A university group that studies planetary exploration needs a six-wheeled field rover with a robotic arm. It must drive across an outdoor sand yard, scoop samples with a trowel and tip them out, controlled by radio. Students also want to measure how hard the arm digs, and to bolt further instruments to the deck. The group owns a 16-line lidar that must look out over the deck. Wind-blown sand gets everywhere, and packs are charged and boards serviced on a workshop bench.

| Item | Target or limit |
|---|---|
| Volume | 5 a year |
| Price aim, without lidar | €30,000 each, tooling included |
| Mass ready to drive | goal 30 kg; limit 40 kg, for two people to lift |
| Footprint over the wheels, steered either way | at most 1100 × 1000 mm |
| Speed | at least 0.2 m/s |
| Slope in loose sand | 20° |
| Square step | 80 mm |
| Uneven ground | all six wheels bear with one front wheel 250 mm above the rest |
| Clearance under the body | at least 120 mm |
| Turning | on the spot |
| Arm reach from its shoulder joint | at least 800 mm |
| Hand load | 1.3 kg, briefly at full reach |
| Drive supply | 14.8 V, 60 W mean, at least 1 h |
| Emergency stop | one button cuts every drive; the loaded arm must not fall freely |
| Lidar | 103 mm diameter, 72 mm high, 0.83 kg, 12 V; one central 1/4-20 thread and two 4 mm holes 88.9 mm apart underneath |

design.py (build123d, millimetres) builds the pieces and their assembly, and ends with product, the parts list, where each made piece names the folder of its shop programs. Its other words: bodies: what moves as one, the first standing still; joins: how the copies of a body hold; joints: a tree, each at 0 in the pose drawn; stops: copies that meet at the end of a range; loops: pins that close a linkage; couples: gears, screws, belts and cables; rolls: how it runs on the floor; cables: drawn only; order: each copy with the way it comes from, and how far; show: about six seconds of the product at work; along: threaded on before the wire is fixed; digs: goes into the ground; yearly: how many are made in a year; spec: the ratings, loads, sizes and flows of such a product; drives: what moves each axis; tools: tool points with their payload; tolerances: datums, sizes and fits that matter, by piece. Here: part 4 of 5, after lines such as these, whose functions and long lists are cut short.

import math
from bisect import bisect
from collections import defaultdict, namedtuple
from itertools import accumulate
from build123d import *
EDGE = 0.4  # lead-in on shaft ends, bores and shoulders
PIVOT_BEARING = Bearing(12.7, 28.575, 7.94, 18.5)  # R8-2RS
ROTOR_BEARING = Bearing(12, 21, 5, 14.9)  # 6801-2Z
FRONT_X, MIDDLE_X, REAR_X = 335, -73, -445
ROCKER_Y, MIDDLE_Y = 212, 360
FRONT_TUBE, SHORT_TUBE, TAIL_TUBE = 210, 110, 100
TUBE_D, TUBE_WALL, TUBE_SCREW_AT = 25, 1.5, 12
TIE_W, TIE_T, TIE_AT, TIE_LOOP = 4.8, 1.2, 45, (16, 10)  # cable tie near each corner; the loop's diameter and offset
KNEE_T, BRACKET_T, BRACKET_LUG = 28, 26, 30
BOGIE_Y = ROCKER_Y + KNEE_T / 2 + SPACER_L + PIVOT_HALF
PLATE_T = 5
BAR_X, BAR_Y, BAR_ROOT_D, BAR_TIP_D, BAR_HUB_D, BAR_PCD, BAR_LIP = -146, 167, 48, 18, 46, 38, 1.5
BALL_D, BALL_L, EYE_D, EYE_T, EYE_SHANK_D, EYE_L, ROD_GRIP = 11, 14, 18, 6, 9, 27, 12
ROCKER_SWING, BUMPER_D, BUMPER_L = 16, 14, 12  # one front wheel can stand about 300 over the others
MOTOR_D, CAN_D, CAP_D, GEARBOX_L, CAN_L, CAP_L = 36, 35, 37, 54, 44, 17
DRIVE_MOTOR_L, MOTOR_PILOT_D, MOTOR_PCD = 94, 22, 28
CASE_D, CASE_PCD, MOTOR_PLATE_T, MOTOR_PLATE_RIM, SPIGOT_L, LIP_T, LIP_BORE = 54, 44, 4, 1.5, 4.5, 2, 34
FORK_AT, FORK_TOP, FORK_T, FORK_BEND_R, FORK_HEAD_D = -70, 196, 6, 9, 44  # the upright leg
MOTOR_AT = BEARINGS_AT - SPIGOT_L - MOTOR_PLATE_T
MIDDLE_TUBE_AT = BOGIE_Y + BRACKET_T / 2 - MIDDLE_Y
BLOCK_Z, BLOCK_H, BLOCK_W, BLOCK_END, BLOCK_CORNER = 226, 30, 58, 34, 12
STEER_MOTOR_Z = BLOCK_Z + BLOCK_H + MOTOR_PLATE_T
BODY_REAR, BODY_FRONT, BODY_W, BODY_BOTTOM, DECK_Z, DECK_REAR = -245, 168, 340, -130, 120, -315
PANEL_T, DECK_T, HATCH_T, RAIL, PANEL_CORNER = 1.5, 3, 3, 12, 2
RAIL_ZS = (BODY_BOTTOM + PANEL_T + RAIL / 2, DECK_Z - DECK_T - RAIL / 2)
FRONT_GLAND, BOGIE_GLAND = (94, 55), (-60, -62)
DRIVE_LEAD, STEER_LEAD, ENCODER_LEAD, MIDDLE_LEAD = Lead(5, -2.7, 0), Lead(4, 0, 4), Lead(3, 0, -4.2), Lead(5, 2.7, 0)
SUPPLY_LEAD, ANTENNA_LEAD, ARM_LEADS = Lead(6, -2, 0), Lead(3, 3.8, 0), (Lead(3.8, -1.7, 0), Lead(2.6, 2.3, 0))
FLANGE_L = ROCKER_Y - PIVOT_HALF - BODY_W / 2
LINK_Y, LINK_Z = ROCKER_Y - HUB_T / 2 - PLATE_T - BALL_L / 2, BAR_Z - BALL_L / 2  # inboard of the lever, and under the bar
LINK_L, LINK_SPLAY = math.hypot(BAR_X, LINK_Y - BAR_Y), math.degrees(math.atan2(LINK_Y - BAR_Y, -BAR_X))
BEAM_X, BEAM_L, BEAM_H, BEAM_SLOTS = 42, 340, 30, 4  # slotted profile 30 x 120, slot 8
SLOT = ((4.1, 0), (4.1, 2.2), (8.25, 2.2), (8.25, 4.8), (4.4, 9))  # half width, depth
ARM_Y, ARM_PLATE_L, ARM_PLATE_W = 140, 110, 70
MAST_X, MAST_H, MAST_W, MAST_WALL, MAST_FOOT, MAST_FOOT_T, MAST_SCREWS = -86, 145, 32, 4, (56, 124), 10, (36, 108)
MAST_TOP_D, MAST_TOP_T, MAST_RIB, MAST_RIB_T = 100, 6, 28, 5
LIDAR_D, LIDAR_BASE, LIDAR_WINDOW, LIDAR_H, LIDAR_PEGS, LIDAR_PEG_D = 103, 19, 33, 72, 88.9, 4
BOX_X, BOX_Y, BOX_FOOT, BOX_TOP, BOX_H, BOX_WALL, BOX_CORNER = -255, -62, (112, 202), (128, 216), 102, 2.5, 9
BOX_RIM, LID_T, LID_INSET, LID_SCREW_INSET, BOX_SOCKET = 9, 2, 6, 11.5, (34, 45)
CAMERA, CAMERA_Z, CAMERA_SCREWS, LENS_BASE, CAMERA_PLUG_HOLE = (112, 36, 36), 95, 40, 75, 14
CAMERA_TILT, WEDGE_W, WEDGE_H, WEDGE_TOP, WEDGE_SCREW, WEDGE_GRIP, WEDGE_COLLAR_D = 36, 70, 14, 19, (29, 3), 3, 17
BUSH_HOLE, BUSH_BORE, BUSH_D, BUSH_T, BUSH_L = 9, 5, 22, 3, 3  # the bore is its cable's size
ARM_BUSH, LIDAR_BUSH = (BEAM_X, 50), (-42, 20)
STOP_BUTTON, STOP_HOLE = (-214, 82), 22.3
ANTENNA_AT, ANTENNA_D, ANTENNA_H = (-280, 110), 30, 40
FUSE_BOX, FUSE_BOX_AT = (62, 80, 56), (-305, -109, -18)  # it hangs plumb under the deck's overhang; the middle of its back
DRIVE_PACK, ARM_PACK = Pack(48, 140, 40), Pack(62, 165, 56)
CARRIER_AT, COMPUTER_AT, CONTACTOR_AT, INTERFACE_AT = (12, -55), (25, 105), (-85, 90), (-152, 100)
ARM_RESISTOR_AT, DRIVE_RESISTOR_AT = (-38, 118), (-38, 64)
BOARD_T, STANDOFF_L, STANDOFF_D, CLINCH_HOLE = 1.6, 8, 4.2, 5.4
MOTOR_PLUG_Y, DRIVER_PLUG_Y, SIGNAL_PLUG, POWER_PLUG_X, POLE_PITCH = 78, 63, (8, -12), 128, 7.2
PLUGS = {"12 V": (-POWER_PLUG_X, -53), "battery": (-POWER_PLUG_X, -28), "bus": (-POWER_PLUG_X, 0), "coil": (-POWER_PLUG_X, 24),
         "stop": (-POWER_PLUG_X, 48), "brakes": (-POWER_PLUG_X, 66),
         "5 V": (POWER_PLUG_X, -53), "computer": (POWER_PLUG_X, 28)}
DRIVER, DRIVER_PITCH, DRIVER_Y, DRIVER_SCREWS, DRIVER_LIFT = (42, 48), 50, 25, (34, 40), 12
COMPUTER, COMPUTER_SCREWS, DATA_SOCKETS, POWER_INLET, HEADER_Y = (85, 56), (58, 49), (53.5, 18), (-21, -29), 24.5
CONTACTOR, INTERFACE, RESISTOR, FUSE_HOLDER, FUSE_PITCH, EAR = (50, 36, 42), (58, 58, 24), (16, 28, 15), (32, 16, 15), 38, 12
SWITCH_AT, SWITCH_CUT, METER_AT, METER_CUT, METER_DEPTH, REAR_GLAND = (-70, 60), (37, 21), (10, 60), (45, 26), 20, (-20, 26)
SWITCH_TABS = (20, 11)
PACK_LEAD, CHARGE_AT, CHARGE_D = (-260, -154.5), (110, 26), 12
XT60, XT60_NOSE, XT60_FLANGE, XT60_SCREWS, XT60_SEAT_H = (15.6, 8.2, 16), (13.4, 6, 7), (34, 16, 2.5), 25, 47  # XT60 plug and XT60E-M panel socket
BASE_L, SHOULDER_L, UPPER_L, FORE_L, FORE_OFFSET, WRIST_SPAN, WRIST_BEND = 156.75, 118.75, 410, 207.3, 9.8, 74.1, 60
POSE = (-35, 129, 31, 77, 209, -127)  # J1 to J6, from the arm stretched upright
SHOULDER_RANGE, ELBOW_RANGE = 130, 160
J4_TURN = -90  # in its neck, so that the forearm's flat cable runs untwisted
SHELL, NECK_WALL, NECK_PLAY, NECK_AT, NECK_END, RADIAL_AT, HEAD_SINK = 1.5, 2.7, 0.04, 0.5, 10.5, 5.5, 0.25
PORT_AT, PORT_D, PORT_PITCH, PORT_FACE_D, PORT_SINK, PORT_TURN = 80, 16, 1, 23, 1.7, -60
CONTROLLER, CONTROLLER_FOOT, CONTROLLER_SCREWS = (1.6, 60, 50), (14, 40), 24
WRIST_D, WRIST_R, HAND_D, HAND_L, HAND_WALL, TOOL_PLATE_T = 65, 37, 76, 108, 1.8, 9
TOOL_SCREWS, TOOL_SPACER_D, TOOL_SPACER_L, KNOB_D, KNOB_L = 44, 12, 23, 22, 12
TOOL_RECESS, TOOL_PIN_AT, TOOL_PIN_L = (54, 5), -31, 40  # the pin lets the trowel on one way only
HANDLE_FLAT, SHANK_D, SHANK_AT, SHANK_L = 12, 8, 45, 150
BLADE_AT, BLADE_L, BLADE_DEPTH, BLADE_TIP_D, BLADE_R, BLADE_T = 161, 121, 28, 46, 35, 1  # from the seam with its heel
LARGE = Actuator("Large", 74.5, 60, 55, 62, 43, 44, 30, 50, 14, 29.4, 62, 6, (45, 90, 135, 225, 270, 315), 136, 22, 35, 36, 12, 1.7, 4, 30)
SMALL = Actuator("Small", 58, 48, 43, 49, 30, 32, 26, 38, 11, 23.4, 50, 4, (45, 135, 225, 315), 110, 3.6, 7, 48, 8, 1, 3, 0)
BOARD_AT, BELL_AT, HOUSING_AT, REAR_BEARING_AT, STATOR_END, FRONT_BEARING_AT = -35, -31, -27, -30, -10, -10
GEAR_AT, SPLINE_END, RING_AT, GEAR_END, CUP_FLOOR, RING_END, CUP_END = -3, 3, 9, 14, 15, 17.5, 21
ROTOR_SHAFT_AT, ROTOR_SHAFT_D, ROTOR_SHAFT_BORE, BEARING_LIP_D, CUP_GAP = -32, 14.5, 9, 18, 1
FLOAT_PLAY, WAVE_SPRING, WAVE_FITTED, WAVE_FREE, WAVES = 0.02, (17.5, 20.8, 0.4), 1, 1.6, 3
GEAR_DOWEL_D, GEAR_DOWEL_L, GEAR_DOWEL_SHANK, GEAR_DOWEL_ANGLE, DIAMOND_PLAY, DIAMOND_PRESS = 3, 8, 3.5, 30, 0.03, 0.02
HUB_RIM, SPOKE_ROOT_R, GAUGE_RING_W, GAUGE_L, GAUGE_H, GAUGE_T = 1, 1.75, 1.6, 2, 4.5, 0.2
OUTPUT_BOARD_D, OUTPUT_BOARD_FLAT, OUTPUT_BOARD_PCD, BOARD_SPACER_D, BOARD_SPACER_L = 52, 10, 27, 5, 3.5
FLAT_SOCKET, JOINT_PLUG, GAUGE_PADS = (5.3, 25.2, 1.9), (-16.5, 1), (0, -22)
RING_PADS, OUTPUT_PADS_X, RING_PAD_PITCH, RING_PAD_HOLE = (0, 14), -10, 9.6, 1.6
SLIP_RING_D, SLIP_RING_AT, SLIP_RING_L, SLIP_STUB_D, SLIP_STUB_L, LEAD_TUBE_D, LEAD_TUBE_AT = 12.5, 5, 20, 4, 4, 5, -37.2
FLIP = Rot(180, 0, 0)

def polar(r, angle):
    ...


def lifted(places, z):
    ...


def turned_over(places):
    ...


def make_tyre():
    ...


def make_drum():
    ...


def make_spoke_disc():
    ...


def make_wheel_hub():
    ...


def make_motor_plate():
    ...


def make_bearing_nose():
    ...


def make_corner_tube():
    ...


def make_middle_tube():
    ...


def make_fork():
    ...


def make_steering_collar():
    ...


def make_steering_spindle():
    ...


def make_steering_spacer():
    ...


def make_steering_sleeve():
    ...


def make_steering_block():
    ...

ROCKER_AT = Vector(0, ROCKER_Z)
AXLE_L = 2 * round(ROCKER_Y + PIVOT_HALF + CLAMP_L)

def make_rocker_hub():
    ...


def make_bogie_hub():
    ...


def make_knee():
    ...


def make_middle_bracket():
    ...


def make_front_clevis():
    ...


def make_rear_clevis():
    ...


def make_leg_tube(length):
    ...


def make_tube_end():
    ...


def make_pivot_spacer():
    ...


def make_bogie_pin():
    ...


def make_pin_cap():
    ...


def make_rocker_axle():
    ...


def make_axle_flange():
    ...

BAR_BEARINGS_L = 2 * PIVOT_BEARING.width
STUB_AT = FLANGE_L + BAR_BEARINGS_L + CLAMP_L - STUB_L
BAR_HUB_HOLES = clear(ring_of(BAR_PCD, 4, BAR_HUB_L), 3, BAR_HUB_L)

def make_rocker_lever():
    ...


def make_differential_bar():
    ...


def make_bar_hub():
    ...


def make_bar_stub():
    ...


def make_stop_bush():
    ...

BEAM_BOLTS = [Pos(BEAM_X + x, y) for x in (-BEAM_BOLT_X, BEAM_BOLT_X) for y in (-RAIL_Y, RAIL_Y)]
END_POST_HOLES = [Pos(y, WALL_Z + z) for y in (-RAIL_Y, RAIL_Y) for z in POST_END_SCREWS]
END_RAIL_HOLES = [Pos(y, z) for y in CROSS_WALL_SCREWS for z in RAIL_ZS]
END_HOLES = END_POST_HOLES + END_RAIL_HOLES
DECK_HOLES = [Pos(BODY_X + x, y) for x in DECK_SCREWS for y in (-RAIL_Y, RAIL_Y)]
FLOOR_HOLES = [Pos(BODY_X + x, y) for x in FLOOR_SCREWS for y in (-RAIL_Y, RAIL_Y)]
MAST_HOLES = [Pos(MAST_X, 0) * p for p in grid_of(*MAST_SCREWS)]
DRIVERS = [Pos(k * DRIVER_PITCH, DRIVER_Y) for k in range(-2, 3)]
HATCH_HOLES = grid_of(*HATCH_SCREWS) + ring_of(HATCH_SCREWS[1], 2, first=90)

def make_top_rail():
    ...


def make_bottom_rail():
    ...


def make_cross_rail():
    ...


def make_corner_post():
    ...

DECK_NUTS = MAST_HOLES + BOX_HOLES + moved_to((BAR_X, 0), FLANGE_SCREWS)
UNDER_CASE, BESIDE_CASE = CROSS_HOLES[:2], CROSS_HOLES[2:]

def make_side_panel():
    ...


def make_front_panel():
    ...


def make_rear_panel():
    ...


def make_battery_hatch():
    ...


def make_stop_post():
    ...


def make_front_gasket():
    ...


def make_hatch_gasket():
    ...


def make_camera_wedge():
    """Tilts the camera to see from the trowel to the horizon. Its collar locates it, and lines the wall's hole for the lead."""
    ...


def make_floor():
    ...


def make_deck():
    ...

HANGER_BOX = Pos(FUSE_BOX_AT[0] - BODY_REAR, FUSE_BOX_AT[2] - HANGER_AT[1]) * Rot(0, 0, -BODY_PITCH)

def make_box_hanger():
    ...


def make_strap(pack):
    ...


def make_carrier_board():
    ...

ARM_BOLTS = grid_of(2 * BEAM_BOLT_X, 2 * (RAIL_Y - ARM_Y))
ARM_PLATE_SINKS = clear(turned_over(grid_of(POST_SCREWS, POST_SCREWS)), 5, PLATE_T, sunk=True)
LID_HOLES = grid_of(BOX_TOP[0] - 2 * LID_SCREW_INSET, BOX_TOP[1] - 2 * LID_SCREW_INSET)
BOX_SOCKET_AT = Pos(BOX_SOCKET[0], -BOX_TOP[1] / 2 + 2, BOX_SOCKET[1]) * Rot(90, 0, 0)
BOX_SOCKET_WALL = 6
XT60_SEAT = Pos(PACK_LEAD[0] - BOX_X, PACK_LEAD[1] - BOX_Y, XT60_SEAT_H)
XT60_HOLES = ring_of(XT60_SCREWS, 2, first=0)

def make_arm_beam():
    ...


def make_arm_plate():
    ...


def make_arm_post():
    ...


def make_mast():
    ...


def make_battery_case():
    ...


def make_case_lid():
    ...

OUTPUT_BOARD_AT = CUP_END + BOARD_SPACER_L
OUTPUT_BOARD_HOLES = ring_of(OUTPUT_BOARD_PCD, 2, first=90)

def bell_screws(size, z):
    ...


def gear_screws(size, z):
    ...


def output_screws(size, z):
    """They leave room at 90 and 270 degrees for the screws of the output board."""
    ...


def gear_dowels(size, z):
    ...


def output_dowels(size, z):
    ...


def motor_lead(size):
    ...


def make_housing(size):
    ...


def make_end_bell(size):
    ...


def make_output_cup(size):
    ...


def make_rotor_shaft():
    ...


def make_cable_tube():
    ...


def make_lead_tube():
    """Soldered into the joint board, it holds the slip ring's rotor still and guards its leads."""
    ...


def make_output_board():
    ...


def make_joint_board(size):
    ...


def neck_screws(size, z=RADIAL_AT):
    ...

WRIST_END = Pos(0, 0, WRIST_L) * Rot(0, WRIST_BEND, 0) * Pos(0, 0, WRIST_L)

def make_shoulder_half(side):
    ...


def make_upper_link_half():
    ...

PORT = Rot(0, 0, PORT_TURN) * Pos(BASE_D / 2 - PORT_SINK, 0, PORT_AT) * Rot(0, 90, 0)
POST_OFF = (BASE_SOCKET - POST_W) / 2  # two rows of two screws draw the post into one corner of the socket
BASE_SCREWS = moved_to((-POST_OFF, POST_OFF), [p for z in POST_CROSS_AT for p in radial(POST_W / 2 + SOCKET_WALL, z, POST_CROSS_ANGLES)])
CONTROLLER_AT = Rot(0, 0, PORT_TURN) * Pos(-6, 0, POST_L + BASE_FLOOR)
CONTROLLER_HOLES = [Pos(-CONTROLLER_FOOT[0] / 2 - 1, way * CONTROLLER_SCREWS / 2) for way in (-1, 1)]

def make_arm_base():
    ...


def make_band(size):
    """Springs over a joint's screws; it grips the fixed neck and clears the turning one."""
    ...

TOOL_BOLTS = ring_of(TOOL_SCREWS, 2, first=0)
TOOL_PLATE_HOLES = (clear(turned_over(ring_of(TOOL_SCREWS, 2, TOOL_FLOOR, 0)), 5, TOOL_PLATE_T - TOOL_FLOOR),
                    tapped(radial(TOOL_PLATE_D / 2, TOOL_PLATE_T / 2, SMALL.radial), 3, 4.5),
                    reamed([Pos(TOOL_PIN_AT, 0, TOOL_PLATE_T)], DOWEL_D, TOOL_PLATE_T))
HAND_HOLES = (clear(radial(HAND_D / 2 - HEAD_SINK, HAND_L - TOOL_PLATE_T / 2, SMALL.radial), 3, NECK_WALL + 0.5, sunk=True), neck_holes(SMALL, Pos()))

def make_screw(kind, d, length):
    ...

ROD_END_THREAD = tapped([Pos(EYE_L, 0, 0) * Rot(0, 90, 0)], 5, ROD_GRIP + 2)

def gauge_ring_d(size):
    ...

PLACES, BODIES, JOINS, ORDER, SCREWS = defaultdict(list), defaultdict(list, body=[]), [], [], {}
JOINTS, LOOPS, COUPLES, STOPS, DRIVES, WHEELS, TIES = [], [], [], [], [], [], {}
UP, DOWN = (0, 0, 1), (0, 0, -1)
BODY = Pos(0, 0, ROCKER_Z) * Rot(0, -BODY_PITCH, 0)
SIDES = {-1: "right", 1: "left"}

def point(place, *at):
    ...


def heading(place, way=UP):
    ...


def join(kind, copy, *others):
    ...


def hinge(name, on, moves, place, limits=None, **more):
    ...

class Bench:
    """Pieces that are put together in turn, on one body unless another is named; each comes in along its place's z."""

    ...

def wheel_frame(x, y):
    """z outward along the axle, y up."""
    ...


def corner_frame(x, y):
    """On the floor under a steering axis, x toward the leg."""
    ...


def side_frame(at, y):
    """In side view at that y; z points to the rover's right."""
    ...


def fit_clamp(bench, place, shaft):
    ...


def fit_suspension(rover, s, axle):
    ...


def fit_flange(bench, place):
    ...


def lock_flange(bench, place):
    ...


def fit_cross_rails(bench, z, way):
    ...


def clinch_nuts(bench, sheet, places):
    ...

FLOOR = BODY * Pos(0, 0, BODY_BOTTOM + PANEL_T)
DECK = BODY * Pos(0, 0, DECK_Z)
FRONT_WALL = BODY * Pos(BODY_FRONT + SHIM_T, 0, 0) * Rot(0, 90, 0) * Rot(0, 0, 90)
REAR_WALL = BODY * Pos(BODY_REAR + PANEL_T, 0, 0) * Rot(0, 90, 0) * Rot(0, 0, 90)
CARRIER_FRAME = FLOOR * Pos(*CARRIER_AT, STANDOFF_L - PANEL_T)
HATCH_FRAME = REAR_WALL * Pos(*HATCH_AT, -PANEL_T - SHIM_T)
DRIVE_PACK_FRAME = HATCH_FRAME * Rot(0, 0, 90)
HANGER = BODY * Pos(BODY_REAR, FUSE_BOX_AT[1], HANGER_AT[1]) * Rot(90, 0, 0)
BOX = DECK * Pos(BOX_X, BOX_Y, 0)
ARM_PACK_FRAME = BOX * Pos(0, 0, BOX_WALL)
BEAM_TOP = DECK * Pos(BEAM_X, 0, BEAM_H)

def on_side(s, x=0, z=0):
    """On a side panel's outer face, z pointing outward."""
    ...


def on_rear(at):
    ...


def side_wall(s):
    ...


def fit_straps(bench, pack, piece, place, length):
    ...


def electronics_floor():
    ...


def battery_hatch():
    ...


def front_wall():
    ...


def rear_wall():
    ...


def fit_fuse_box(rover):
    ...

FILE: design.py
def fit_deck(rover):
    bench = Bench("deck", "body")
    sheet = bench.put("Deck", DECK * Pos(0, 0, -DECK_T))
    clinch_nuts(bench, sheet, [DECK * p for p in turned_over(lifted(DECK_NUTS, -DECK_T))])
    fit_cross_rails(bench, RAIL_ZS[1], DOWN)
    bench.screws("Button", 4, 10, DECK, BESIDE_CASE)
    bench.screws("Countersunk", 4, 10, DECK, UNDER_CASE)
    fit_flange(bench, BAR_PIVOT)
    bench.put("Antenna", DECK * Pos(*ANTENNA_AT))
    bench.put("Socket nut", DECK * Pos(*ANTENNA_AT, -DECK_T) * FLIP)
    bench.put("Stop button", DECK * Pos(*STOP_BUTTON))
    bench.put("Stop button nut", DECK * Pos(*STOP_BUTTON, -DECK_T) * FLIP)
    join("press", sheet, bench.put("Cable bush", DECK * Pos(*LIDAR_BUSH)), bench.put("Cable bush", DECK * Pos(*PACK_LEAD, -DECK_T) * FLIP))
    rover.fit(bench, DECK)
    rover.screws("Button", 4, 10, DECK, DECK_HOLES)

    beam = Bench("beam", "body")
    profile = beam.put("Arm beam", DECK * Pos(BEAM_X, 0, BEAM_H / 2) * Rot(90, 0, 0))
    beam.put_all("Slot nut", [BEAM_TOP * Pos(0, ARM_Y, -SLOT[1][1]) * p for p in ARM_BOLTS[::2]], (0, 1, 0), 90)
    foot, place = Bench("arm foot", "body"), BEAM_TOP * Pos(0, ARM_Y, 0)
    foot.put("Arm plate", place)
    foot.put("Arm post", place * Pos(0, 0, PLATE_T))
    foot.screws("Countersunk", 5, 16, place, ARM_PLATE_SINKS.places)
    beam.fit(foot, place)
    beam.screws("Button", 5, 12, place, lifted(ARM_BOLTS[::2], PLATE_T))
    rover.fit(beam, DECK)
    join("press", profile, rover.put("Cable sleeve", DECK * Pos(*ARM_BUSH, BEAM_H)))
    rover.screws("Cap", 5, 35, DECK, lifted(BEAM_BOLTS[::2], BEAM_H - SLOT[-1][1]))
    rover.screws("Cap", 5, 50, DECK, lifted(BEAM_BOLTS[1::2], BEAM_H + PLATE_T))


def fit_deck_loads(rover):
    mast, place = Bench("mast", "body"), DECK * Pos(MAST_X, 0)
    mast.put("Mast", place)
    mast.unit(place * Pos(0, 0, MAST_H), [("Lidar base", None), ("Lidar window", None), ("Lidar cap", None)])
    mast.put("Lidar screw", place * Pos(0, 0, MAST_H - MAST_TOP_T) * FLIP, travel=160)
    rover.fit(mast, DECK)
    rover.screws("Button", 4, 16, DECK, lifted(MAST_HOLES, MAST_FOOT_T))
    case = Bench("case", "body")
    case.put("Battery case", BOX)
    case.put("Arm charge socket", BOX * BOX_SOCKET_AT, travel=40)
    case.put("Socket nut", BOX * BOX_SOCKET_AT * Pos(0, 0, -BOX_SOCKET_WALL) * FLIP, travel=25)
    case.reach_in(BOX, (-20, 0, 0), (0, 0, BOX_H))
    socket = case.put("Pack socket", BOX * XT60_SEAT, travel=30)
    case.reach_in(BOX, (0, 10, 0), (0, 0, BOX_H))
    case.put_all("Tapping screw", [BOX * XT60_SEAT * p for p in lifted(XT60_HOLES, XT60_FLANGE[2])], travel=70)
    rover.fit(case, DECK)
    pack = rover.put("Arm pack", ARM_PACK_FRAME, travel=120)
    fit_straps(rover, ARM_PACK, "Arm pack strap", ARM_PACK_FRAME, 10)
    join("glue", pack, rover.put("Charge fuse", ARM_PACK_FRAME * Pos(0, 0, ARM_PACK.height)))
    join("press", socket, rover.put("Pack plug", BOX * XT60_SEAT * Pos(0, 0, XT60_FLANGE[2]), travel=70))
    rover.put("Case lid", BOX * Pos(0, 0, BOX_H - LID_T))
    rover.put_all("Tapping screw", [BOX * p for p in lifted(LID_HOLES, BOX_H)], travel=20)


def fit_differential(rover):
    stub = rover.put("Bar stub", BAR_PIVOT * Pos(0, 0, STUB_AT))
    lock_flange(rover, BAR_PIVOT)
    bench, top = Bench("bar", "bar"), BAR_PIVOT * Pos(0, 0, FLANGE_L) * Rot(0, 0, 90)
    hub = bench.put("Bar hub", top)
    join("press", hub, *[bench.bearing("Pivot", top * Pos(0, 0, z), "body", "bar", DOWN)[1] for z in (PIVOT_BEARING.width, 0)])
    bench.put("Differential bar", top * Pos(0, 0, -PLATE_T), DOWN)
    bench.screws("Cap", 3, 22, top, BAR_HUB_HOLES.places)
    rover.fit(bench, DECK)
    fit_clamp(rover, top * Pos(0, 0, BAR_BEARINGS_L), stub)
    hinge("differential", "body", "bar", top, BAR_RANGE, holds_by="load")
    for s in SIDES:
        name, eye = SIDES[s] + " link", link_eyes(s)[0]
        rover.put("Lock nut", eye * Pos(0, 0, -BALL_L / 2) * FLIP, (0, -s, 0), 40, "bar")
        rover.screws("Cap", 5, 25, eye, [Pos(0, 0, BALL_L / 2 + PLATE_T)], "bar")
        JOINTS.append({"name": name, "type": "ball", "on": "bar", "moves": name, "at": point(eye), "axis": heading(eye), "range": [-12, 12],
                       "holds_by": "load"})


def link_eyes(s):
    """At the bar, z up, and at the lever, z outward."""
    return (BODY * Pos(BAR_X, s * BAR_Y, LINK_Z) * Rot(0, 0, s * LINK_SPLAY), BODY * Pos(0, s * LINK_Y, LINK_Z) * Rot(0, 0, 180) * Rot(90 * s, 0, 0))


def linked(pivot, eye, far_pivot, far_eye, swing):
    """The range about pivot that a link between the eyes gives, while its far eye goes through that swing."""
    arm, ends = (pivot.inverse() * eye).position, []
    for angle in swing:
        far = (pivot.inverse() * far_pivot * Rot(0, 0, angle) * far_pivot.inverse() * far_eye).position
        along, across = arm.X * far.X + arm.Y * far.Y, arm.cross(far).Z
        apart = math.acos(((arm.length ** 2 + far.length ** 2 - LINK_L ** 2) / 2 - arm.Z * far.Z) / math.hypot(along, across))
        ends.append(round(math.degrees(math.atan2(across, along) - math.copysign(apart, across)), 2))
    return sorted(ends)


BAR_PIVOT, ROCKER_PIVOT = DECK * Pos(BAR_X, 0), side_frame(ROCKER_AT, 0)
BAR_RANGE = linked(BAR_PIVOT, link_eyes(1)[0], ROCKER_PIVOT, link_eyes(1)[1], (-ROCKER_SWING, ROCKER_SWING))
ROCKER_RANGES = {1: [-ROCKER_SWING, ROCKER_SWING], -1: linked(ROCKER_PIVOT, link_eyes(-1)[1], BAR_PIVOT, link_eyes(-1)[0], BAR_RANGE)}


def fit_link(rocker, s):
    name, (rear, front) = SIDES[s] + " link", link_eyes(s)
    bench = Bench(name, name)
    bench.put("Link rod", rear * Pos(EYE_L - ROD_GRIP, 0, 0) * Rot(0, -90, 0))
    for ball, eye, body in ((rear, rear, "bar"), (front, front * Rot(0, LINK_SPLAY, 0), SIDES[s] + " rocker")):
        bench.put("Lock nut", eye * ROD_END_THREAD.places[0], DOWN, 30)
        bench.step([bench.copy("Rod end", eye, name), bench.copy("Rod end ball", ball, body)], eye, (-1, 0, 0), 30)
    rocker.fit(bench, front, DOWN, 60)
    rocker.screws("Button", 5, 20, front * FLIP, [Pos(0, 0, BALL_L / 2)])
    LOOPS.append({"between": [name, SIDES[s] + " rocker"], "type": "ball", "at": point(front), "axis": heading(front)})


def joint_board_frame(case):
    return case * Pos(0, 0, BOARD_AT) * FLIP


def output_board_frame(size, cup):
    """Its socket faces along a long link, and to the outside of a wrist's bend."""
    return cup * Pos(0, 0, OUTPUT_BOARD_AT) * Rot(0, 0, 180 * (size is LARGE))


def actuator(name, size, fixed, moving, case, cup):
    """case and cup: the joint's frame as the fixed and the turning link hold it, z toward the output."""
    bench, rotor, piece = Bench(name + " actuator", fixed), name + " rotor", lambda word: f"{size.name} {word}"
    body = bench.put(piece("housing"), case)
    pins = [case * p * Rot(0, 0, GEAR_DOWEL_ANGLE) for p in gear_dowels(size, GEAR_AT - GEAR_DOWEL_L / 2)]
    join("press", body, *bench.put_all("Gear dowel", pins, travel=20))
    bench.put("Wave spring", case * Pos(0, 0, FRONT_BEARING_AT + ROTOR_BEARING.width + WAVE_FITTED / 2), DOWN)
    stator = bench.put(piece("stator"), case, DOWN)
    spinning = Bench(rotor, rotor)
    shaft, magnets = spinning.put("Rotor shaft", case), spinning.put(piece("rotor"), case, DOWN)
    join("press", shaft, spinning.put("Tube bush", case * Pos(0, 0, ROTOR_SHAFT_AT + EDGE), DOWN))
    front = spinning.bearing("Rotor", case * Pos(0, 0, FRONT_BEARING_AT), rotor, fixed)
    back = Bench(name + " end bell", fixed)
    bell = back.put(piece("end bell"), case)
    join("press", bell, back.put("Lead bush", case * Pos(motor_lead(size)) * Pos(0, 0, REAR_BEARING_AT + ROTOR_BEARING.width), travel=15))
    rear = back.bearing("Rotor", case * Pos(0, 0, REAR_BEARING_AT), rotor, fixed)
    back.fit(spinning, case)
    bench.fit(back, case, DOWN)
    gear = [bench.copy(piece(word), place, on) for word, place, on in (("circular spline", case, fixed), ("roller outer ring", case, fixed),
            ("roller inner ring", cup, moving), ("flexspline", cup, moving), ("wave generator", case, rotor))]
    bench.step(gear, case, UP, 60)
    bench.screws("Cap", 2.5, 20, case, gear_screws(size, GEAR_END - 2.5))
    tube = bench.put("Cable tube", cup, travel=80, body=moving)
    leads = Bench(name + " slip ring", fixed)
    brushes, tracks = leads.unit(case, [("Slip ring", moving), ("Slip ring rotor", fixed)])
    stem = leads.put("Lead tube", case * Pos(0, 0, LEAD_TUBE_AT), DOWN)
    bench.fit(leads, case)
    flange = Bench(name + " output", moving)
    output = flange.put(piece("output cup"), cup)
    join("press", output, flange.put(piece("seal"), cup, DOWN))
    pins = [cup * p * Rot(0, 0, size.dowel_at) * FLIP for p in output_dowels(size, CUP_END)]
    join("press", output, *flange.put_all(piece("output dowel"), pins, DOWN, 20))
    join("glue", output, flange.put(piece("gauge ring"), cup * Pos(0, 0, CUP_END)))
    bench.fit(flange, cup)
    bench.screws("Countersunk", 3, 8, cup, output_screws(size, CUP_END), moving)
    sensor, face = Bench(name + " output board", moving), output_board_frame(size, cup)
    card = sensor.put("Output board", face)
    join("solder", card, sensor.put("Output socket", face * Pos(JOINT_PLUG[0] - 1.2, 0, BOARD_T)),
         *sensor.put_all("Board spacer", [face * p for p in turned_over(OUTPUT_BOARD_HOLES)]))
    bench.fit(sensor, cup)
    bench.screws("Button", 2.5, 8, face, lifted(OUTPUT_BOARD_HOLES, BOARD_T), moving)
    rings = [bench.put("Motor encoder ring", case, DOWN, body=rotor), bench.put("Output encoder ring", cup, DOWN, body=moving)]
    board = bench.put(piece("joint board"), joint_board_frame(case))
    bench.screws("Button", 2.5, 16, case, bell_screws(size, BOARD_AT - BOARD_T))
    join("press", shaft, front[0], rear[0])
    join("press", bell, rear[1])
    join("glue", body, stator)
    join("glue", shaft, magnets, gear[-1], rings[0])
    join("glue", tube, gear[2], rings[1], brushes)
    join("glue", stem, tracks)
    join("solder", board, stem)
    hinge(rotor, fixed, rotor, case * Pos(0, 0, STATOR_END))
    COUPLES.append({"follows": rotor, "drive": name, "ratio": -size.ratio, "between": [gear[-1], gear[-2]], "unit": True})
    DRIVES.append({"joint": name, "by": [stator, magnets], "rated": size.rated, "peak": size.peak, "speed": size.speed})
    return bench


# Each link's frame has its x (sculpted links) or z (round ones) along it.
ARM_BASE = BEAM_TOP * Pos(POST_OFF, ARM_Y - POST_OFF, PLATE_T)
SHOULDER = ARM_BASE * Pos(0, 0, BASE_L) * Rot(0, 0, POSE[0]) * Location(Plane((0, 0, 0), x_dir=(0, 0, 1), z_dir=(0, -1, 0)))
UPPER = SHOULDER * Pos(SHOULDER_L, 0, 0) * FLIP * Rot(0, 0, POSE[1])
FOREARM = UPPER * Pos(UPPER_L, 0, 0) * Rot(0, 0, POSE[2]) * FLIP
FORE_END = FOREARM * Pos(FORE_L, 0, FORE_OFFSET) * Rot(0, 90, 0) * Rot(0, 0, -90)
WRIST_1 = FORE_END * Rot(0, 0, POSE[3])
WRIST_2 = WRIST_1 * WRIST_END * Rot(0, 0, POSE[4])
HAND = WRIST_2 * WRIST_END * Rot(0, 0, POSE[5])
TROWEL = HAND * Pos(0, 0, HAND_L + TOOL_SPACER_L + HANDLE_FLAT) * FLIP
Axle = namedtuple("Axle", "name size fixed moving case cup limits")
ARM = (Axle("J1", LARGE, "body", "shoulder", ARM_BASE * Pos(0, 0, BASE_L), SHOULDER * Rot(0, 90, 0), None),
       Axle("J2", LARGE, "shoulder", "upper arm", SHOULDER * Pos(SHOULDER_L, 0, 0) * FLIP, UPPER,
            [-SHOULDER_RANGE - POSE[1], SHOULDER_RANGE - POSE[1]]),
       Axle("J3", LARGE, "upper arm", "forearm", UPPER * Pos(UPPER_L, 0, 0) * FLIP, FOREARM, [POSE[2] - ELBOW_RANGE, POSE[2] + ELBOW_RANGE]),
       Axle("J4", SMALL, "forearm", "wrist 1", FORE_END * Rot(0, 0, J4_TURN), WRIST_1, None),
       Axle("J5", SMALL, "wrist 1", "wrist 2", WRIST_1 * WRIST_END, WRIST_2, None),
       Axle("J6", SMALL, "wrist 2", "hand", WRIST_2 * WRIST_END, HAND, None))


def arm_base_unit():
    base = Bench("arm base", "body")
    shell = base.put("Arm base", ARM_BASE)
    base.put("Arm controller", ARM_BASE * CONTROLLER_AT, travel=120)
    base.screws("Button", 3, 6, ARM_BASE * CONTROLLER_AT, lifted(CONTROLLER_HOLES, BOARD_T))
    base.reach_in(ARM_BASE, (0, 0, BASE_L))
    base.put("Power socket", ARM_BASE * PORT, travel=40)
    return base, [shell]


def welded_link(body, halves):
    bench = Bench(body + " shell", body)
    shells = [bench.put(piece, place, (0, 1, 0)) for piece, place in halves]
    join("weld", *shells)  # TIG, all round the parting
    return bench, shells


def fit_arm(rover):
    for axle in ARM:
        hinge(axle.name, axle.fixed, axle.moving, axle.case, axle.limits)
    arm = Bench("arm", "hand")
    arm.put("Hand", HAND)
    flange, plate = Bench("tool flange", "hand"), HAND * Pos(0, 0, HAND_L - TOOL_PLATE_T)
    join("press", flange.put("Tool plate", plate), flange.put("Tool pin", plate * Pos(TOOL_PIN_AT, 0)))
    flange.put_all("Tool spacer", [HAND * p for p in lifted(TOOL_BOLTS, HAND_L)], travel=20)
    flange.screws("Cap", 5, 14, plate, TOOL_PLATE_HOLES[0].places)
    arm.fit(flange, HAND)
    arm.screws("Countersunk", 3, 6, HAND, HAND_HOLES[0].places)
    links = (None, [(side + " shoulder half", SHOULDER) for side in ("Right", "Left")],
             [("Upper link half", UPPER * end) for end in (Pos(), Pos(UPPER_L, 0, 0) * Rot(0, 0, 180))],
             [(side + " forearm half", FOREARM) for side in ("Right", "Left")],
             *[[("Wrist link half", frame * end) for end in (Pos(), WRIST_END * FLIP)] for frame in (WRIST_1, WRIST_2)])
    for axle, halves in list(zip(ARM, links))[::-1]:
        arm.fit(actuator(*axle[:-1]), axle.case, DOWN, 40)
        arm.screws("Countersunk", 3, 6, axle.cup, neck_screws(axle.size), axle.moving)
        link, shells = welded_link(axle.fixed, halves) if halves else arm_base_unit()
        arm.fit(link, axle.case, DOWN, 60)
        arm.screws("Countersunk", 3, 6, axle.case, neck_screws(axle.size, -RADIAL_AT), axle.fixed)
        arm.steps.append({"put": [band := arm.copy(axle.size.name + " band", axle.case, axle.fixed)], "in_place": "opened"})
        join("clamp", band, *shells)
    rover.fit(arm, ARM_BASE)
    rover.screws("Button", 5, 16, ARM_BASE, BASE_SCREWS)

    trowel = Bench("trowel", "hand")
    blade = trowel.put("Trowel blade", scoop := TROWEL * Pos(BLADE_AT, 0, SHANK_D / 2 + BLADE_T))
    join("weld", trowel.put("Trowel heel", scoop, (-1, 0, 0)), blade)  # TIG butt seam, dressed flush
    shank = trowel.put("Trowel shank", TROWEL * Pos(SHANK_AT, 0, 0) * Rot(0, 90, 0), (1, 0, 0))
    join("weld", shank, blade)  # TIG, both sides
    handle = trowel.put("Trowel handle", TROWEL, (-1, 0, 0), 80)
    join("glue", shank, handle)
    seats = [TROWEL * p for p in turned_over(lifted(TOOL_BOLTS, -HANDLE_FLAT))]
    join("press", handle, *trowel.put_all("Handle insert", seats, travel=20))
    rover.fit(trowel, HAND, travel=30)
    rover.put_all("Thumb screw", seats, travel=45, body="hand")


def build_rover():
    """Front wall and battery hatch close the body last: all leads are plugged in, and later reached, through their openings."""
    rover = Bench("rover", "body")
    rover.fit(side_wall(-1), BODY)
    rover.fit(rear_wall(), REAR_WALL, DOWN)
    rover.fit(side_wall(1), on_side(1))
    rover.screws("Button", 4, 10, REAR_WALL, turned_over(lifted(END_POST_HOLES, -PANEL_T)))
    rover.fit(electronics_floor(), FLOOR, DOWN)
    rover.screws("Button", 4, 10, FLOOR, turned_over(lifted(FLOOR_HOLES, -PANEL_T)))
    fit_deck(rover)
    rover.screws("Button", 4, 10, REAR_WALL, turned_over(lifted(END_RAIL_HOLES, -PANEL_T)))
    fit_fuse_box(rover)
    axle = rover.put("Rocker axle", BODY * Pos(0, -AXLE_L / 2, 0) * Rot(-90, 0, 0), DOWN, AXLE_L)
    for s in SIDES:  # each flange lines itself up on the axle before it is screwed tight
        fit_flange(rover, on_side(s))
        lock_flange(rover, on_side(s))
    for s in SIDES:
        fit_suspension(rover, s, axle)
    fit_differential(rover)
    fit_deck_loads(rover)
    rover.fit(battery_hatch(), REAR_WALL, DOWN, 300)
    rover.screws("Button", 4, 8, HATCH_FRAME, turned_over(lifted(HATCH_HOLES, -HATCH_T)))
    rover.fit(front_wall(), FRONT_WALL, travel=260)
    behind_camera = lambda place: abs(place.position.X) < CAMERA[0] / 2 and place.position.Y > CAMERA_Z
    rover.screws("Button", 4, 10, FRONT_WALL, [p for p in END_HOLES if not behind_camera(p)], travel=260)
    rover.screws("Button", 4, 10, FRONT_WALL, [p for p in END_HOLES if behind_camera(p)])
    rover.reach_in(FRONT_WALL, (0, 100, 0))
    fit_arm(rover)
    ORDER.extend(rover.steps)


build_rover()


# ================================================================ cables
# Supply rails
#   14.8 V, 30 A: drive pack > 30 A fuse on the pack > main switch pole 1 > meter > carrier board.
#     Through contactor pole 1: five two-channel drivers, 7.5 A a channel. A drive takes 1.6 A at 3 N m and is limited to 4.3 A, 8 N m;
#     a steering motor 1 A at 5 N m and 2 A at 10. All ten take 13.6 A at rated torque, and at their peaks 27 A from the pack (34 A at 12 V).
#     Against a step the computer holds the rear drives to 4 N m, so that the bogies do not rear.
#     Through a 5 A fuse on the carrier board: its two regulators.
#     5 V, 3 A: computer (by its USB-C inlet), camera (by USB), wheel and steering encoders.
#     12 V, 2 A: lidar interface > lidar; and stop button > contactor coil.
#   19.1 to 25.2 V, 5.2 A (the controller's limit of 100 W): arm pack > XT60 plug in the case > 7.5 A fuse box > main switch pole 2 >
#     contactor pole 2 > arm socket > arm controller > six joint boards, each with a 2.5 A bridge. Flat cables bear 9 A and slip rings 10 A.
#     A sense lead takes this supply from the contactor to a monitor on the carrier board, which warns the computer under 21 V.
#   Each pack is charged through a 5 A fuse and a capped socket of its own kind: 12 mm with 2 poles for 16.8 V, 16 mm with 3 for 25.2 V.
# When the radio link is lost the wheels stop and the arm holds its pose, under power. The antenna stands on the deck.
# The contactor drops with the stop button, the main switch, a flat drive pack, a stopped computer, and an arm supply under 19.1 V (flat pack,
#   blown fuse, pulled plug): all sixteen drives stop; after the stop button the computer stays on. There is no holding brake and no fan.
#   The motors then brake through their bridges' diodes into a resistor on each pole's break contact.
#   Pole 1 lays 0.47 ohm across the drivers' bus: the rover stops, and on a firm 20 degree slope creeps at about 0.1 m/s, with 3 W in the resistor.
#   Pole 2 lays 1 ohm across the arm's rail: the rail stays under 5 V, and the loaded arm sinks at about 20 degrees a second.
# Drivers, from the rear: rear wheels, rear steering, middle wheels, front steering, front wheels; channel 1 is left, channel 2 right.
#   A wheel's black cable has two motor wires and four for its encoder. A corner has a white motor cable and a red one to its absolute encoder,
#   whose 0-5 V signal is divided and buffered on the carrier board.
# In the arm, 24 V and RS-485 go by flat cable to a joint board, which drives its motor and reads its Hall sensors and two code rings,
#   and on through the slip ring to the output board, which reads the gauges, sends their torque on the bus, and feeds the next flat cable.
#   Each flat cable runs untwisted and has its contacts on the same side at both ends; the output board's socket has the mirrored pin row.
CABLES = []
WIRE = {"black": "black rubber", "red": "#b3241c plastic", "white": "#e2ded4 plastic", "flat": "#c98f3a plastic"}


def via(body, frame, *points):
    """Points of a cable's way in that frame; a point of six numbers ends with its direction."""
    return [(body, Vector(point(frame, *p[:3])), Vector(heading(frame, p[3:])) if p[3:] else None) for p in points]


def inboard(*points):
    return via("body", BODY, *points)


def cable(d, colour, *stretches):
    stops, through = sum(stretches, []), []
    for k, (body, at, way) in enumerate(stops):
        chords = [(b[1] - a[1]).normalized() for a, b in zip(stops[max(k - 1, 0):k + 1], stops[max(k, 1):k + 2])]
        through.append([body, [round(v, 2) for v in at], [round(v, 3) for v in (way or sum(chords, Vector())).normalized()]])
    CABLES.append({"d": d, "finish": WIRE[colour], "through": through})


def on_carrier(x, y, *way):
    return via("body", CARRIER_FRAME, (x, y, BOARD_T + 3, *way))


def leave_body(s, driver, gland, lead):
    """From a driver's motor plug on the carrier board through its bore in a wall gland."""
    x, z, wall = gland[0] + lead.x, gland[1] + lead.y, BODY_W / 2
    plug = DRIVERS[driver].position.X
    rise = (CARRIER_AT[0] + plug + 4, CARRIER_AT[1] + s * (MOTOR_PLUG_Y - 8), -70 + 6 * driver)
    across = [] if s < 0 else [(x, 70, (z + rise[2]) / 2 + 8)]
    return on_carrier(plug, s * MOTOR_PLUG_Y, *UP) + inboard(rise, *across, (x, s * (wall - 10), z, 0, s, 0), (x, s * (wall + 26), z, 0, s, 0))


def into_drive(body, frame, start, wall):
    """Down past the leg, and through its gland to the motor's rear end."""
    return via(body, frame, (0, 32, start - wall - 48, 0, -1, 0), (0, 0, start - wall - 23, *UP), (0, 0, MOTOR_AT - DRIVE_MOTOR_L, *UP))


def through_tie(name, leg, d, angle):
    """Along the leg tube and under its tie, that angle above the tube's inboard side."""
    at = polar((TUBE_D + d) / 2 + 0.1, math.copysign(1, heading(TIES[name], (0, 1, 0))[2]) * angle)
    return via(leg, TIES[name], (at.X, at.Y, -TIE_W, *UP), (at.X, at.Y, TIE_W, *UP))

def corner_cables(s, name, x, y, leg, drivers, gland, leads):
    """leads: the slack way from the body to the tie for each of drive, steering motor and encoder."""
    corner, side, fork = corner_frame(x, y), -s if x < 0 else s, name + " fork"  # side: toward the body, across the corner's frame
    cap_z = STEER_MOTOR_Z + GEARBOX_L + CAN_L + CAP_L / 2
    cable(DRIVE_LEAD.d, "black", leave_body(s, drivers[0], gland, DRIVE_LEAD), leads[0], through_tie(name, leg, DRIVE_LEAD.d, 0),
          via(leg, corner, (62, side * 52, 318), (18, side * 100, 310)),  # a loop for the steering
          via(fork, wheel_frame(x, y), (0, 110, FORK_AT - 46)), into_drive(fork, wheel_frame(x, y), FORK_AT, FORK_T))
    cable(STEER_LEAD.d, "white", leave_body(s, drivers[1], gland, STEER_LEAD), leads[1], through_tie(name, leg, STEER_LEAD.d, 18),
          via(leg, corner, (72, side * 12, 335), (48, side * 4, cap_z - 4), (CAP_D / 2, 0, cap_z, -1, 0, 0)))
    cable(ENCODER_LEAD.d, "red", leave_body(s, drivers[1], gland, ENCODER_LEAD), leads[2], through_tie(name, leg, ENCODER_LEAD.d, -16),
          via(leg, corner, (66, side * 26, STEER_MOTOR_Z + 22), (34, side * 21, STEER_MOTOR_Z + 30), (27, side * 6, STEER_MOTOR_Z + 20),
              ((CASE_D / 2 + BLOCK_END) / 2, 0, STEER_MOTOR_Z + 1, *DOWN), ((CASE_D / 2 + BLOCK_END) / 2, 0, BLOCK_Z + BLOCK_H - 0.1, *DOWN)))


def leg_cables(s):
    side = SIDES[s]
    rocker, bogie = (lambda *points, body=f"{side} {name}": via(body, Pos(), *[(x, s * y, z) for x, y, z in points]) for name in ("rocker", "bogie"))
    corner_cables(s, side + " front", FRONT_X, s * ROCKER_Y, side + " rocker", (4, 3), FRONT_GLAND,
                  (rocker((112, 222, 372), (132, 188, 310), (168, 186, 278)), rocker((116, 223, 379), (138, 189, 318), (170, 187, 286)),
                   rocker((107, 216, 364), (126, 188, 303), (166, 187, 271))))
    corner_cables(s, side + " rear", REAR_X, s * BOGIE_Y, side + " bogie", (0, 1), BOGIE_GLAND,
                  (bogie((-110, 221, 190), (-200, 215, 130), (-268, 222, 190), (-288, 232, 252)),
                   bogie((-105, 222, 250), (-150, 226, 205), (-225, 230, 200), (-280, 228, 255)),
                   bogie((-90, 222, 225), (-135, 226, 195), (-225, 232, 193), (-294, 237, 245))))
    cable(MIDDLE_LEAD.d, "black", leave_body(s, 2, BOGIE_GLAND, MIDDLE_LEAD), bogie((0, 226, 238), (44, 200, 175), (4, 176, 132), (-50, 186, 146)),
          into_drive(side + " bogie", wheel_frame(MIDDLE_X, s * MIDDLE_Y), MIDDLE_TUBE_AT, BRACKET_T))


def body_cables():
    floor, rear = BODY_BOTTOM + PANEL_T, BODY_REAR + PANEL_T
    plug = lambda name, way, pole=0: on_carrier(PLUGS[name][0], PLUGS[name][1] + pole * POLE_PITCH / 2, *way)
    meter = lambda dy, way: (rear + METER_DEPTH - PANEL_T, METER_AT[0] + dy, METER_AT[1], way, 0, 0)
    switch = lambda side, pole, way: (rear + METER_DEPTH + 10 - PANEL_T, SWITCH_AT[0] + side * SWITCH_TABS[0] / 2,
                                      SWITCH_AT[1] + pole * SWITCH_TABS[1] / 2, way, 0, 0)
    rear_gland = lambda lead: [(x, REAR_GLAND[0] + lead.x, REAR_GLAND[1], 1, 0, 0) for x in (BODY_REAR - 26, rear + 14)]
    contactor = lambda dx, dy, way: (CONTACTOR_AT[0] + dx, CONTACTOR_AT[1] + dy, floor + CONTACTOR[2], 0, 0, way)
    interface = lambda dx, dy, way: (INTERFACE_AT[0] + dx, INTERFACE_AT[1] + dy, floor + INTERFACE[2], 0, 0, way)
    computer = lambda *points: via("body", FLOOR * Pos(*COMPUTER_AT, STANDOFF_L - PANEL_T + BOARD_T), *points)
    data = lambda k: computer(*[(DATA_SOCKETS[0] + x, k * DATA_SOCKETS[1], *more) for x, *more in ((30, 48, 1, 0, 0), (52, 28, *DOWN),
                                                                                                 (32, 8, -1, 0, 0), (0, 8, -1, 0, 0))])
    on_pack = lambda *points: via("body", DRIVE_PACK_FRAME, *points)
    fuse = lambda way: on_pack((0, way * FUSE_PITCH / 2, DRIVE_PACK.height + FUSE_HOLDER[2], *UP))
    for d, pack, frame in ((4, DRIVE_PACK, DRIVE_PACK_FRAME * Pos(0, FUSE_PITCH / 2)), (3, DRIVE_PACK, DRIVE_PACK_FRAME * Pos(0, -FUSE_PITCH / 2)),
                           (3, ARM_PACK, ARM_PACK_FRAME * Rot(0, 0, 180))):
        z = pack.height + FUSE_HOLDER[2] / 2
        cable(d, "red", via("body", frame, (pack.width / 2, 0, z - 32, 1, 0, 0), (pack.width / 2 + 16, 0, z - 16, *UP),
                            (FUSE_HOLDER[0] / 2, 0, z, -1, 0, 0)))
    # The drive pack's leads are long enough to unplug with the hatch off
    cable(4, "red", fuse(1), inboard((-140, -20, -30), (-140, -70, 40), switch(-1, 1, -1)))
    cable(4, "black", on_pack((0, DRIVE_PACK.length / 2 - 5, DRIVE_PACK.height, *UP)), inboard((-150, -45, -35), (-140, -15, 30), meter(-5, -1)))
    cable(3, "red", fuse(-1), inboard((-140, 55, -35), (-150, 100, 10)), via("body", on_rear(CHARGE_AT), (0, 0, -13, *UP)))
    cable(4, "red", inboard(switch(1, 1, 1), (-192, -33, 64), meter(-15, -1)))
    for colour, dy, pole in (("red", 5, -1), ("black", 15, 1)):
        cable(4, colour, inboard(meter(dy, 1), (-165, dy + 5, 30), (-125, 3 * pole - 74, -50)), plug("battery", DOWN, pole))
    for dx, pole in ((-15, 1), (-5, -1)):
        cable(4, "red", plug("bus", UP, pole), inboard((-108 - 3 * pole, -10, -45), (CONTACTOR_AT[0] + dx, 50, -45), contactor(dx, -10, -1)))
    resistor = lambda at, dy, way: (at[0], at[1] + dy, floor + RESISTOR[2], 0, 0, way)
    cable(3, "black", inboard(contactor(15, 10, 1), (-55, 108, -67, 1, 0.6, 0), resistor(ARM_RESISTOR_AT, 0, -1)))
    cable(3, "red", inboard(contactor(5, -10, 1), (-58, 77, -64), resistor(DRIVE_RESISTOR_AT, 8, -1)))
    cable(3, "black", inboard(resistor(DRIVE_RESISTOR_AT, -8, 1), (-72, 36, -74)), plug("brakes", DOWN, 1))
    cable(3, "red", inboard(contactor(-21, 10, 1), (-119, 78, -64), (-120, 30, -72)), plug("brakes", DOWN, -0.7))
    cable(3, "black", plug("coil", UP), inboard((-100, 10, -55), (-75, 55, -52), contactor(15, -10, -1)))
    cable(3, "black", inboard((*STOP_BUTTON, DECK_Z - 42, *DOWN), (-190, 60, 0), (-120, 10, -50)), plug("stop", DOWN))
    for driver in DRIVERS:
        x, top = driver.position.X, BOARD_T + DRIVER_LIFT + BOARD_T + 10
        cable(2, "red", via("body", CARRIER_FRAME, (x, DRIVER_Y + 18, top, *UP), (x, DRIVER_Y + 30.5, top + 14, 0, 1, 0)),
              on_carrier(x, DRIVER_PLUG_Y, *DOWN))
        x += SIGNAL_PLUG[0]
        cable(1, "flat", via("body", CARRIER_FRAME, (x + 4, DRIVER_Y - 17, top - 10, *UP), (x + 2, -2, top + 2, 0, -1, 0)),
              on_carrier(x, SIGNAL_PLUG[1], *DOWN))
    cable(1, "flat", plug("computer", UP), inboard((120, 10, -55), (40, 100, -55)), computer((0, HEADER_Y, 8.5, *DOWN)))
    cable(3, "red", plug("5 V", UP), inboard((120, -80, -50), (20, 10, -60)),
          computer((POWER_INLET[0], POWER_INLET[1] - 38, 18, *DOWN), (POWER_INLET[0], POWER_INLET[1] - 22, 1.6, 0, 1, 0), (*POWER_INLET, 1.6, 0, 1, 0)))
    cable(3, "red", plug("12 V", UP), inboard((-130, -90, -70), (-140, 45, -70), interface(15, -15, -1)))
    cable(4, "white", inboard(interface(15, 15, 1), (-100, 135, -55), (30, 140, -45)), data(1))
    cable(4, "black", via("body", FRONT_WALL, (0, CAMERA_Z, WEDGE_H, *DOWN), (0, CAMERA_Z, -12, *DOWN)), inboard((110, 25, 55), (70, 90, -30)), data(0))
    cable(ANTENNA_LEAD.d, "black", inboard((*ANTENNA_AT, DECK_Z - 13, *DOWN), (-292, 70, 60), (-300, 5, 36), *rear_gland(ANTENNA_LEAD), (-120, 50, 5),
                                           (-20, 110, -50)), computer((-27, 12, 0, *DOWN)))
    lidar = DECK_Z + MAST_H + LIDAR_BASE / 2
    cable(BUSH_BORE, "black", inboard((MAST_X + LIDAR_D / 2, 0, lidar, 1, 0, 0), (-6, 8, lidar - 30), (-34, 17, 175), (*LIDAR_BUSH, DECK_Z + 8, *DOWN),
                                      (*LIDAR_BUSH, DECK_Z - 10, *DOWN), (-130, 85, 0), interface(-15, 0, -1)))
    on_plug, loop_r = BOX * XT60_SEAT * Pos(0, 0, XT60_FLANGE[2] + XT60[2] - XT60_NOSE[2]) * Rot(0, 0, 40), 17  # slack enough to pull the plug
    cable(5, "red", via("body", on_plug, *[(loop_r - p.X, 0, p.Y, p.Y, 0, p.X) for p in (polar(loop_r, a) for a in range(0, 181, 45))]))
    cable(BUSH_BORE, "red", via("body", BOX * XT60_SEAT, (0, 0, XT60_FLANGE[2] - XT60[2], *DOWN)),
          inboard((*PACK_LEAD, DECK_Z - 10, *DOWN)), via("body", HANGER * HANGER_BOX, (20, FUSE_BOX[1] / 2, 42, 0, -1, 0)))
    cable(3, "red", via("body", BOX * BOX_SOCKET_AT, (0, 0, -13, *DOWN)),
          via("body", ARM_PACK_FRAME, (42, -50, 52), (38, -14, 62), (FUSE_HOLDER[0] / 2, 0, ARM_PACK.height + FUSE_HOLDER[2] / 2, -1, 0, 0)))
    cable(SUPPLY_LEAD.d, "red", via("body", HANGER * HANGER_BOX, (10, FUSE_BOX[1] / 2, 26, 0, 1, 0), (10, FUSE_BOX[1] / 2 + 28, 0, *DOWN)),
          inboard((-298, -53, 36, 0, 1, -0.3), *rear_gland(SUPPLY_LEAD), (-200, -22, 26, 1, 0, 0), (-170, -51, 40, 0, -1, 0.5), (-200, -80, 54.5, -1, 0, 0),
                  switch(-1, -1, -1)))
    cable(4, "red", inboard(switch(1, -1, 1), (-190, -45, 48), (-170, 20, 0), (-115, 90, -40), contactor(-15, 10, -1)))
    for (d, dx, _), end in zip(ARM_LEADS, (inboard((-40, 80, -20), contactor(-5, 10, -1)), inboard((60, 70, -30)) + data(-1))):
        x, y = ARM_BUSH[0] + dx, ARM_BUSH[1]
        cable(d, "white", via("body", ARM_BASE * PORT, (0, dx, 14, *UP)),
              inboard((x + 22 + 2 * dx, y + 10, 232), (x - 12 + 8 * dx, y + 2, 195), (x, y, DECK_Z + BEAM_H + 8, *DOWN), (x, y, DECK_Z - 14, *DOWN)), end)


def arm_cables():
    """Each flat cable is folded back on itself, so that the next actuator can be plugged in 30 mm or more outside its neck."""
    mouth = JOINT_PLUG[0] - 4
    plug = lambda axle: via(axle.fixed, joint_board_frame(axle.case), (mouth, JOINT_PLUG[1], BOARD_T + 1, 1, 0, 0))
    socket = lambda axle: via(axle.moving, output_board_frame(axle.size, axle.cup), (mouth, 0, BOARD_T + 1, -1, 0, 0))
    cable(4, "black", via("body", ARM_BASE * PORT, (0, 0, -13, *DOWN)),
          via("body", ARM_BASE * CONTROLLER_AT, (7.5, -6, PORT_AT - CONTROLLER_AT.position.Z, -1, 0, 0)))
    for axle in ARM:
        lead, board, card = motor_lead(axle.size), joint_board_frame(axle.case), output_board_frame(axle.size, axle.cup)
        cable(2.4, "red", via(axle.fixed, axle.case, (lead.X, lead.Y, STATOR_END - axle.size.stator_l, *DOWN), (lead.X, lead.Y, BOARD_AT, *DOWN)))
        cable(0.3, "flat", via(axle.moving, card, (0, GAUGE_RING_W / 2 - gauge_ring_d(axle.size) / 2, GAUGE_T - BOARD_SPACER_L, 0, 1, 1), (*GAUGE_PADS, 0, 0, 1, 1)))
        cable(3.3, "black", via(axle.fixed, axle.case, (0, 0, SLIP_RING_AT - SLIP_STUB_L, *DOWN), (0, 0, LEAD_TUBE_AT, *DOWN)))
        for colour, way in (("red", -1), ("black", 1)):
            cable(0.8, colour, via(axle.fixed, board, (way * 0.8, 0, BOARD_AT - LEAD_TUBE_AT, *UP), (way * 2.7, RING_PADS[1] / 2, 5.6, way * 0.3, 1, 0),
                                   (way * RING_PAD_PITCH / 2, RING_PADS[1], BOARD_T, *DOWN)))
            cable(0.8, colour, via(axle.moving, card, (-2, way * 2, SLIP_RING_AT + SLIP_RING_L - OUTPUT_BOARD_AT, *UP),
                                   (-6, way * 3.4, 5, -1, way * 0.3, 0), (OUTPUT_PADS_X, way * RING_PAD_PITCH / 2, BOARD_T, *DOWN)))
    ahead, back = (1, 0, 0), (-1, 0, 0)
    cable(0.3, "flat", via("body", ARM_BASE * CONTROLLER_AT, (0, 0, CONTROLLER[2], *UP), (-6, 0, 46, *DOWN), (-6, 0, 18, *DOWN), (-14, 0, 18, *UP)),
          via("body", ARM_BASE, (-25, 0, 112, *UP)), plug(ARM[0]))
    cable(0.3, "flat", socket(ARM[0]), via("shoulder", SHOULDER, (32, 0, -20, *UP), (34, 0, 26, *UP), (39, 0, 26, *DOWN), (40, 0, -10, *DOWN),
                                           (45, 0, -10, *UP), (58, 0, 22), (86, 0, 37.6, *ahead)), plug(ARM[1]))
    for before, axle, frame, far, (x, z) in ((ARM[1], ARM[2], UPPER, 230, (UPPER_L - 34, 37.6)), (ARM[2], ARM[3], FOREARM, 140, (146, 0))):
        cable(0.3, "flat", socket(before), via(before.moving, frame, (far, 0, 27, *ahead), (far, 0, 21, *back), (far - 45, 0, 21, *back),
                                               (far - 45, 0, 15, *ahead), (x, 0, z, *ahead)),
              via(axle.fixed, joint_board_frame(axle.case), (mouth - 3, JOINT_PLUG[1], 7, *DOWN)) * (axle.size is SMALL), plug(axle))
    for before, axle in zip(ARM[3:], ARM[4:]):
        cable(0.3, "flat", socket(before), via(before.moving, before.cup, (-20, 0, 33, *ahead), (0, 0, 34, *ahead), (0, 0, 38, *back), (-21, 0, 40, *back),
                                               (-20, 0, 44, *ahead), (-5, 0, 44, *ahead), (-6, 0, 48, *back), (-15, 0, 52, *UP), (-11, 0, 62, 1, 0, 2)),
              plug(axle))


for s in SIDES:
    leg_cables(s)
body_cables()
arm_cables()


def copies(piece, shape):
    return [place * shape for place in PLACES[piece]]


def screw_copies(piece):
    return copies(piece, make_screw(*SCREWS[piece]))


if __name__ == "__main__":
    assembly = Compound(children=[
        *copies("Tyre", make_tyre()),  # Tyre
        *copies("Drum", make_drum()),  # Drum
        *copies("Spoke disc", make_spoke_disc()),  # Spoke disc
        *copies("Wheel hub", make_wheel_hub()),  # Wheel hub
        *copies("Motor plate", make_motor_plate()),  # Motor plate
        *copies("Bearing nose", make_bearing_nose()),  # Bearing nose
        *copies("Corner drive tube", make_corner_tube()),  # Corner drive tube
        *copies("Middle drive tube", make_middle_tube()),  # Middle drive tube
        *copies("Fork", make_fork()),  # Fork
        *copies("Steering collar", make_steering_collar()),  # Steering collar
        *copies("Steering spindle", make_steering_spindle()),  # Steering spindle
        *copies("Steering spacer", make_steering_spacer()),  # Steering spacer
        *copies("Steering sleeve", make_steering_sleeve()),  # Steering sleeve
        *copies("Steering block", make_steering_block()),  # Steering block
        *copies("Front clevis", make_front_clevis()),  # Front clevis
        *copies("Rear clevis", make_rear_clevis()),  # Rear clevis
        *copies("Rocker hub", make_rocker_hub()),  # Rocker hub
        *copies("Knee", make_knee()),  # Knee
        *copies("Bogie hub", make_bogie_hub()),  # Bogie hub
        *copies("Middle bracket", make_middle_bracket()),  # Middle bracket
        *copies("Tube end", make_tube_end()),  # Tube end
        *copies("Front tube", make_leg_tube(FRONT_TUBE)),  # Front tube
        *copies("Short tube", make_leg_tube(SHORT_TUBE)),  # Short tube
        *copies("Tail tube", make_leg_tube(TAIL_TUBE)),  # Tail tube
        *copies("Pivot spacer", make_pivot_spacer()),  # Pivot spacer
        *copies("Bogie pin", make_bogie_pin()),  # Bogie pin
        *copies("Pin cap", make_pin_cap()),  # Pin cap
        *copies("Rocker axle", make_rocker_axle()),  # Rocker axle
        *copies("Axle flange", make_axle_flange()),  # Axle flange
        *copies("Rocker lever", make_rocker_lever()),  # Rocker lever
        *copies("Differential bar", make_differential_bar()),  # Differential bar
        *copies("Bar hub", make_bar_hub()),  # Bar hub
        *copies("Bar stub", make_bar_stub()),  # Bar stub
        *copies("Stop bush", make_stop_bush()),  # Stop bush
        *copies("Stop post", make_stop_post()),  # Stop post
        *copies("Top rail", make_top_rail()),  # Top rail
        *copies("Bottom rail", make_bottom_rail()),  # Bottom rail
        *copies("Cross rail", make_cross_rail()),  # Cross rail
        *copies("Corner post", make_corner_post()),  # Corner post
        *copies("Side panel", make_side_panel()),  # Side panel
        *copies("Front panel", make_front_panel()),  # Front panel
        *copies("Rear panel", make_rear_panel()),  # Rear panel
        *copies("Battery hatch", make_battery_hatch()),  # Battery hatch
        *copies("Front gasket", make_front_gasket()),  # Front gasket
        *copies("Hatch gasket", make_hatch_gasket()),  # Hatch gasket
        *copies("Camera wedge", make_camera_wedge()),  # Camera wedge
        *copies("Box hanger", make_box_hanger()),  # Box hanger
        *copies("Floor", make_floor()),  # Floor
        *copies("Deck", make_deck()),  # Deck
        *copies("Drive pack strap", make_strap(DRIVE_PACK)),  # Drive pack strap
        *copies("Arm pack strap", make_strap(ARM_PACK)),  # Arm pack strap
        *copies("Carrier board", make_carrier_board()),  # Carrier board
        *copies("Arm beam", make_arm_beam()),  # Arm beam
        *copies("Arm plate", make_arm_plate()),  # Arm plate
        *copies("Arm post", make_arm_post()),  # Arm post
        *copies("Mast", make_mast()),  # Mast
        *copies("Battery case", make_battery_case()),  # Battery case
        *copies("Case lid", make_case_lid()),  # Case lid
        *copies("Large housing", make_housing(LARGE)),  # Large housing
        *copies("Large end bell", make_end_bell(LARGE)),  # Large end bell
        *copies("Large output cup", make_output_cup(LARGE)),  # Large output cup
        *copies("Large joint board", make_joint_board(LARGE)),  # Large joint board
        *copies("Small housing", make_housing(SMALL)),  # Small housing
        *copies("Small end bell", make_end_bell(SMALL)),  # Small end bell
        *copies("Small output cup", make_output_cup(SMALL)),  # Small output cup
        *copies("Small joint board", make_joint_board(SMALL)),  # Small joint board
        *copies("Large band", make_band(LARGE)),  # Large band
        *copies("Small band", make_band(SMALL)),  # Small band
        *copies("Rotor shaft", make_rotor_shaft()),  # Rotor shaft
        *copies("Cable tube", make_cable_tube()),  # Cable tube
        *copies("Lead tube", make_lead_tube()),  # Lead tube
        *copies("Output board", make_output_board()),  # Output board
        *copies("Arm base", make_arm_base()),  # Arm base
        *copies("Left shoulder half", make_shoulder_half(1)),  # Left shoulder half
        *copies("Right shoulder half", make_shoulder_half(-1)),  # Right shoulder half
        *copies("Upper link half", make_upper_link_half()),  # Upper link half
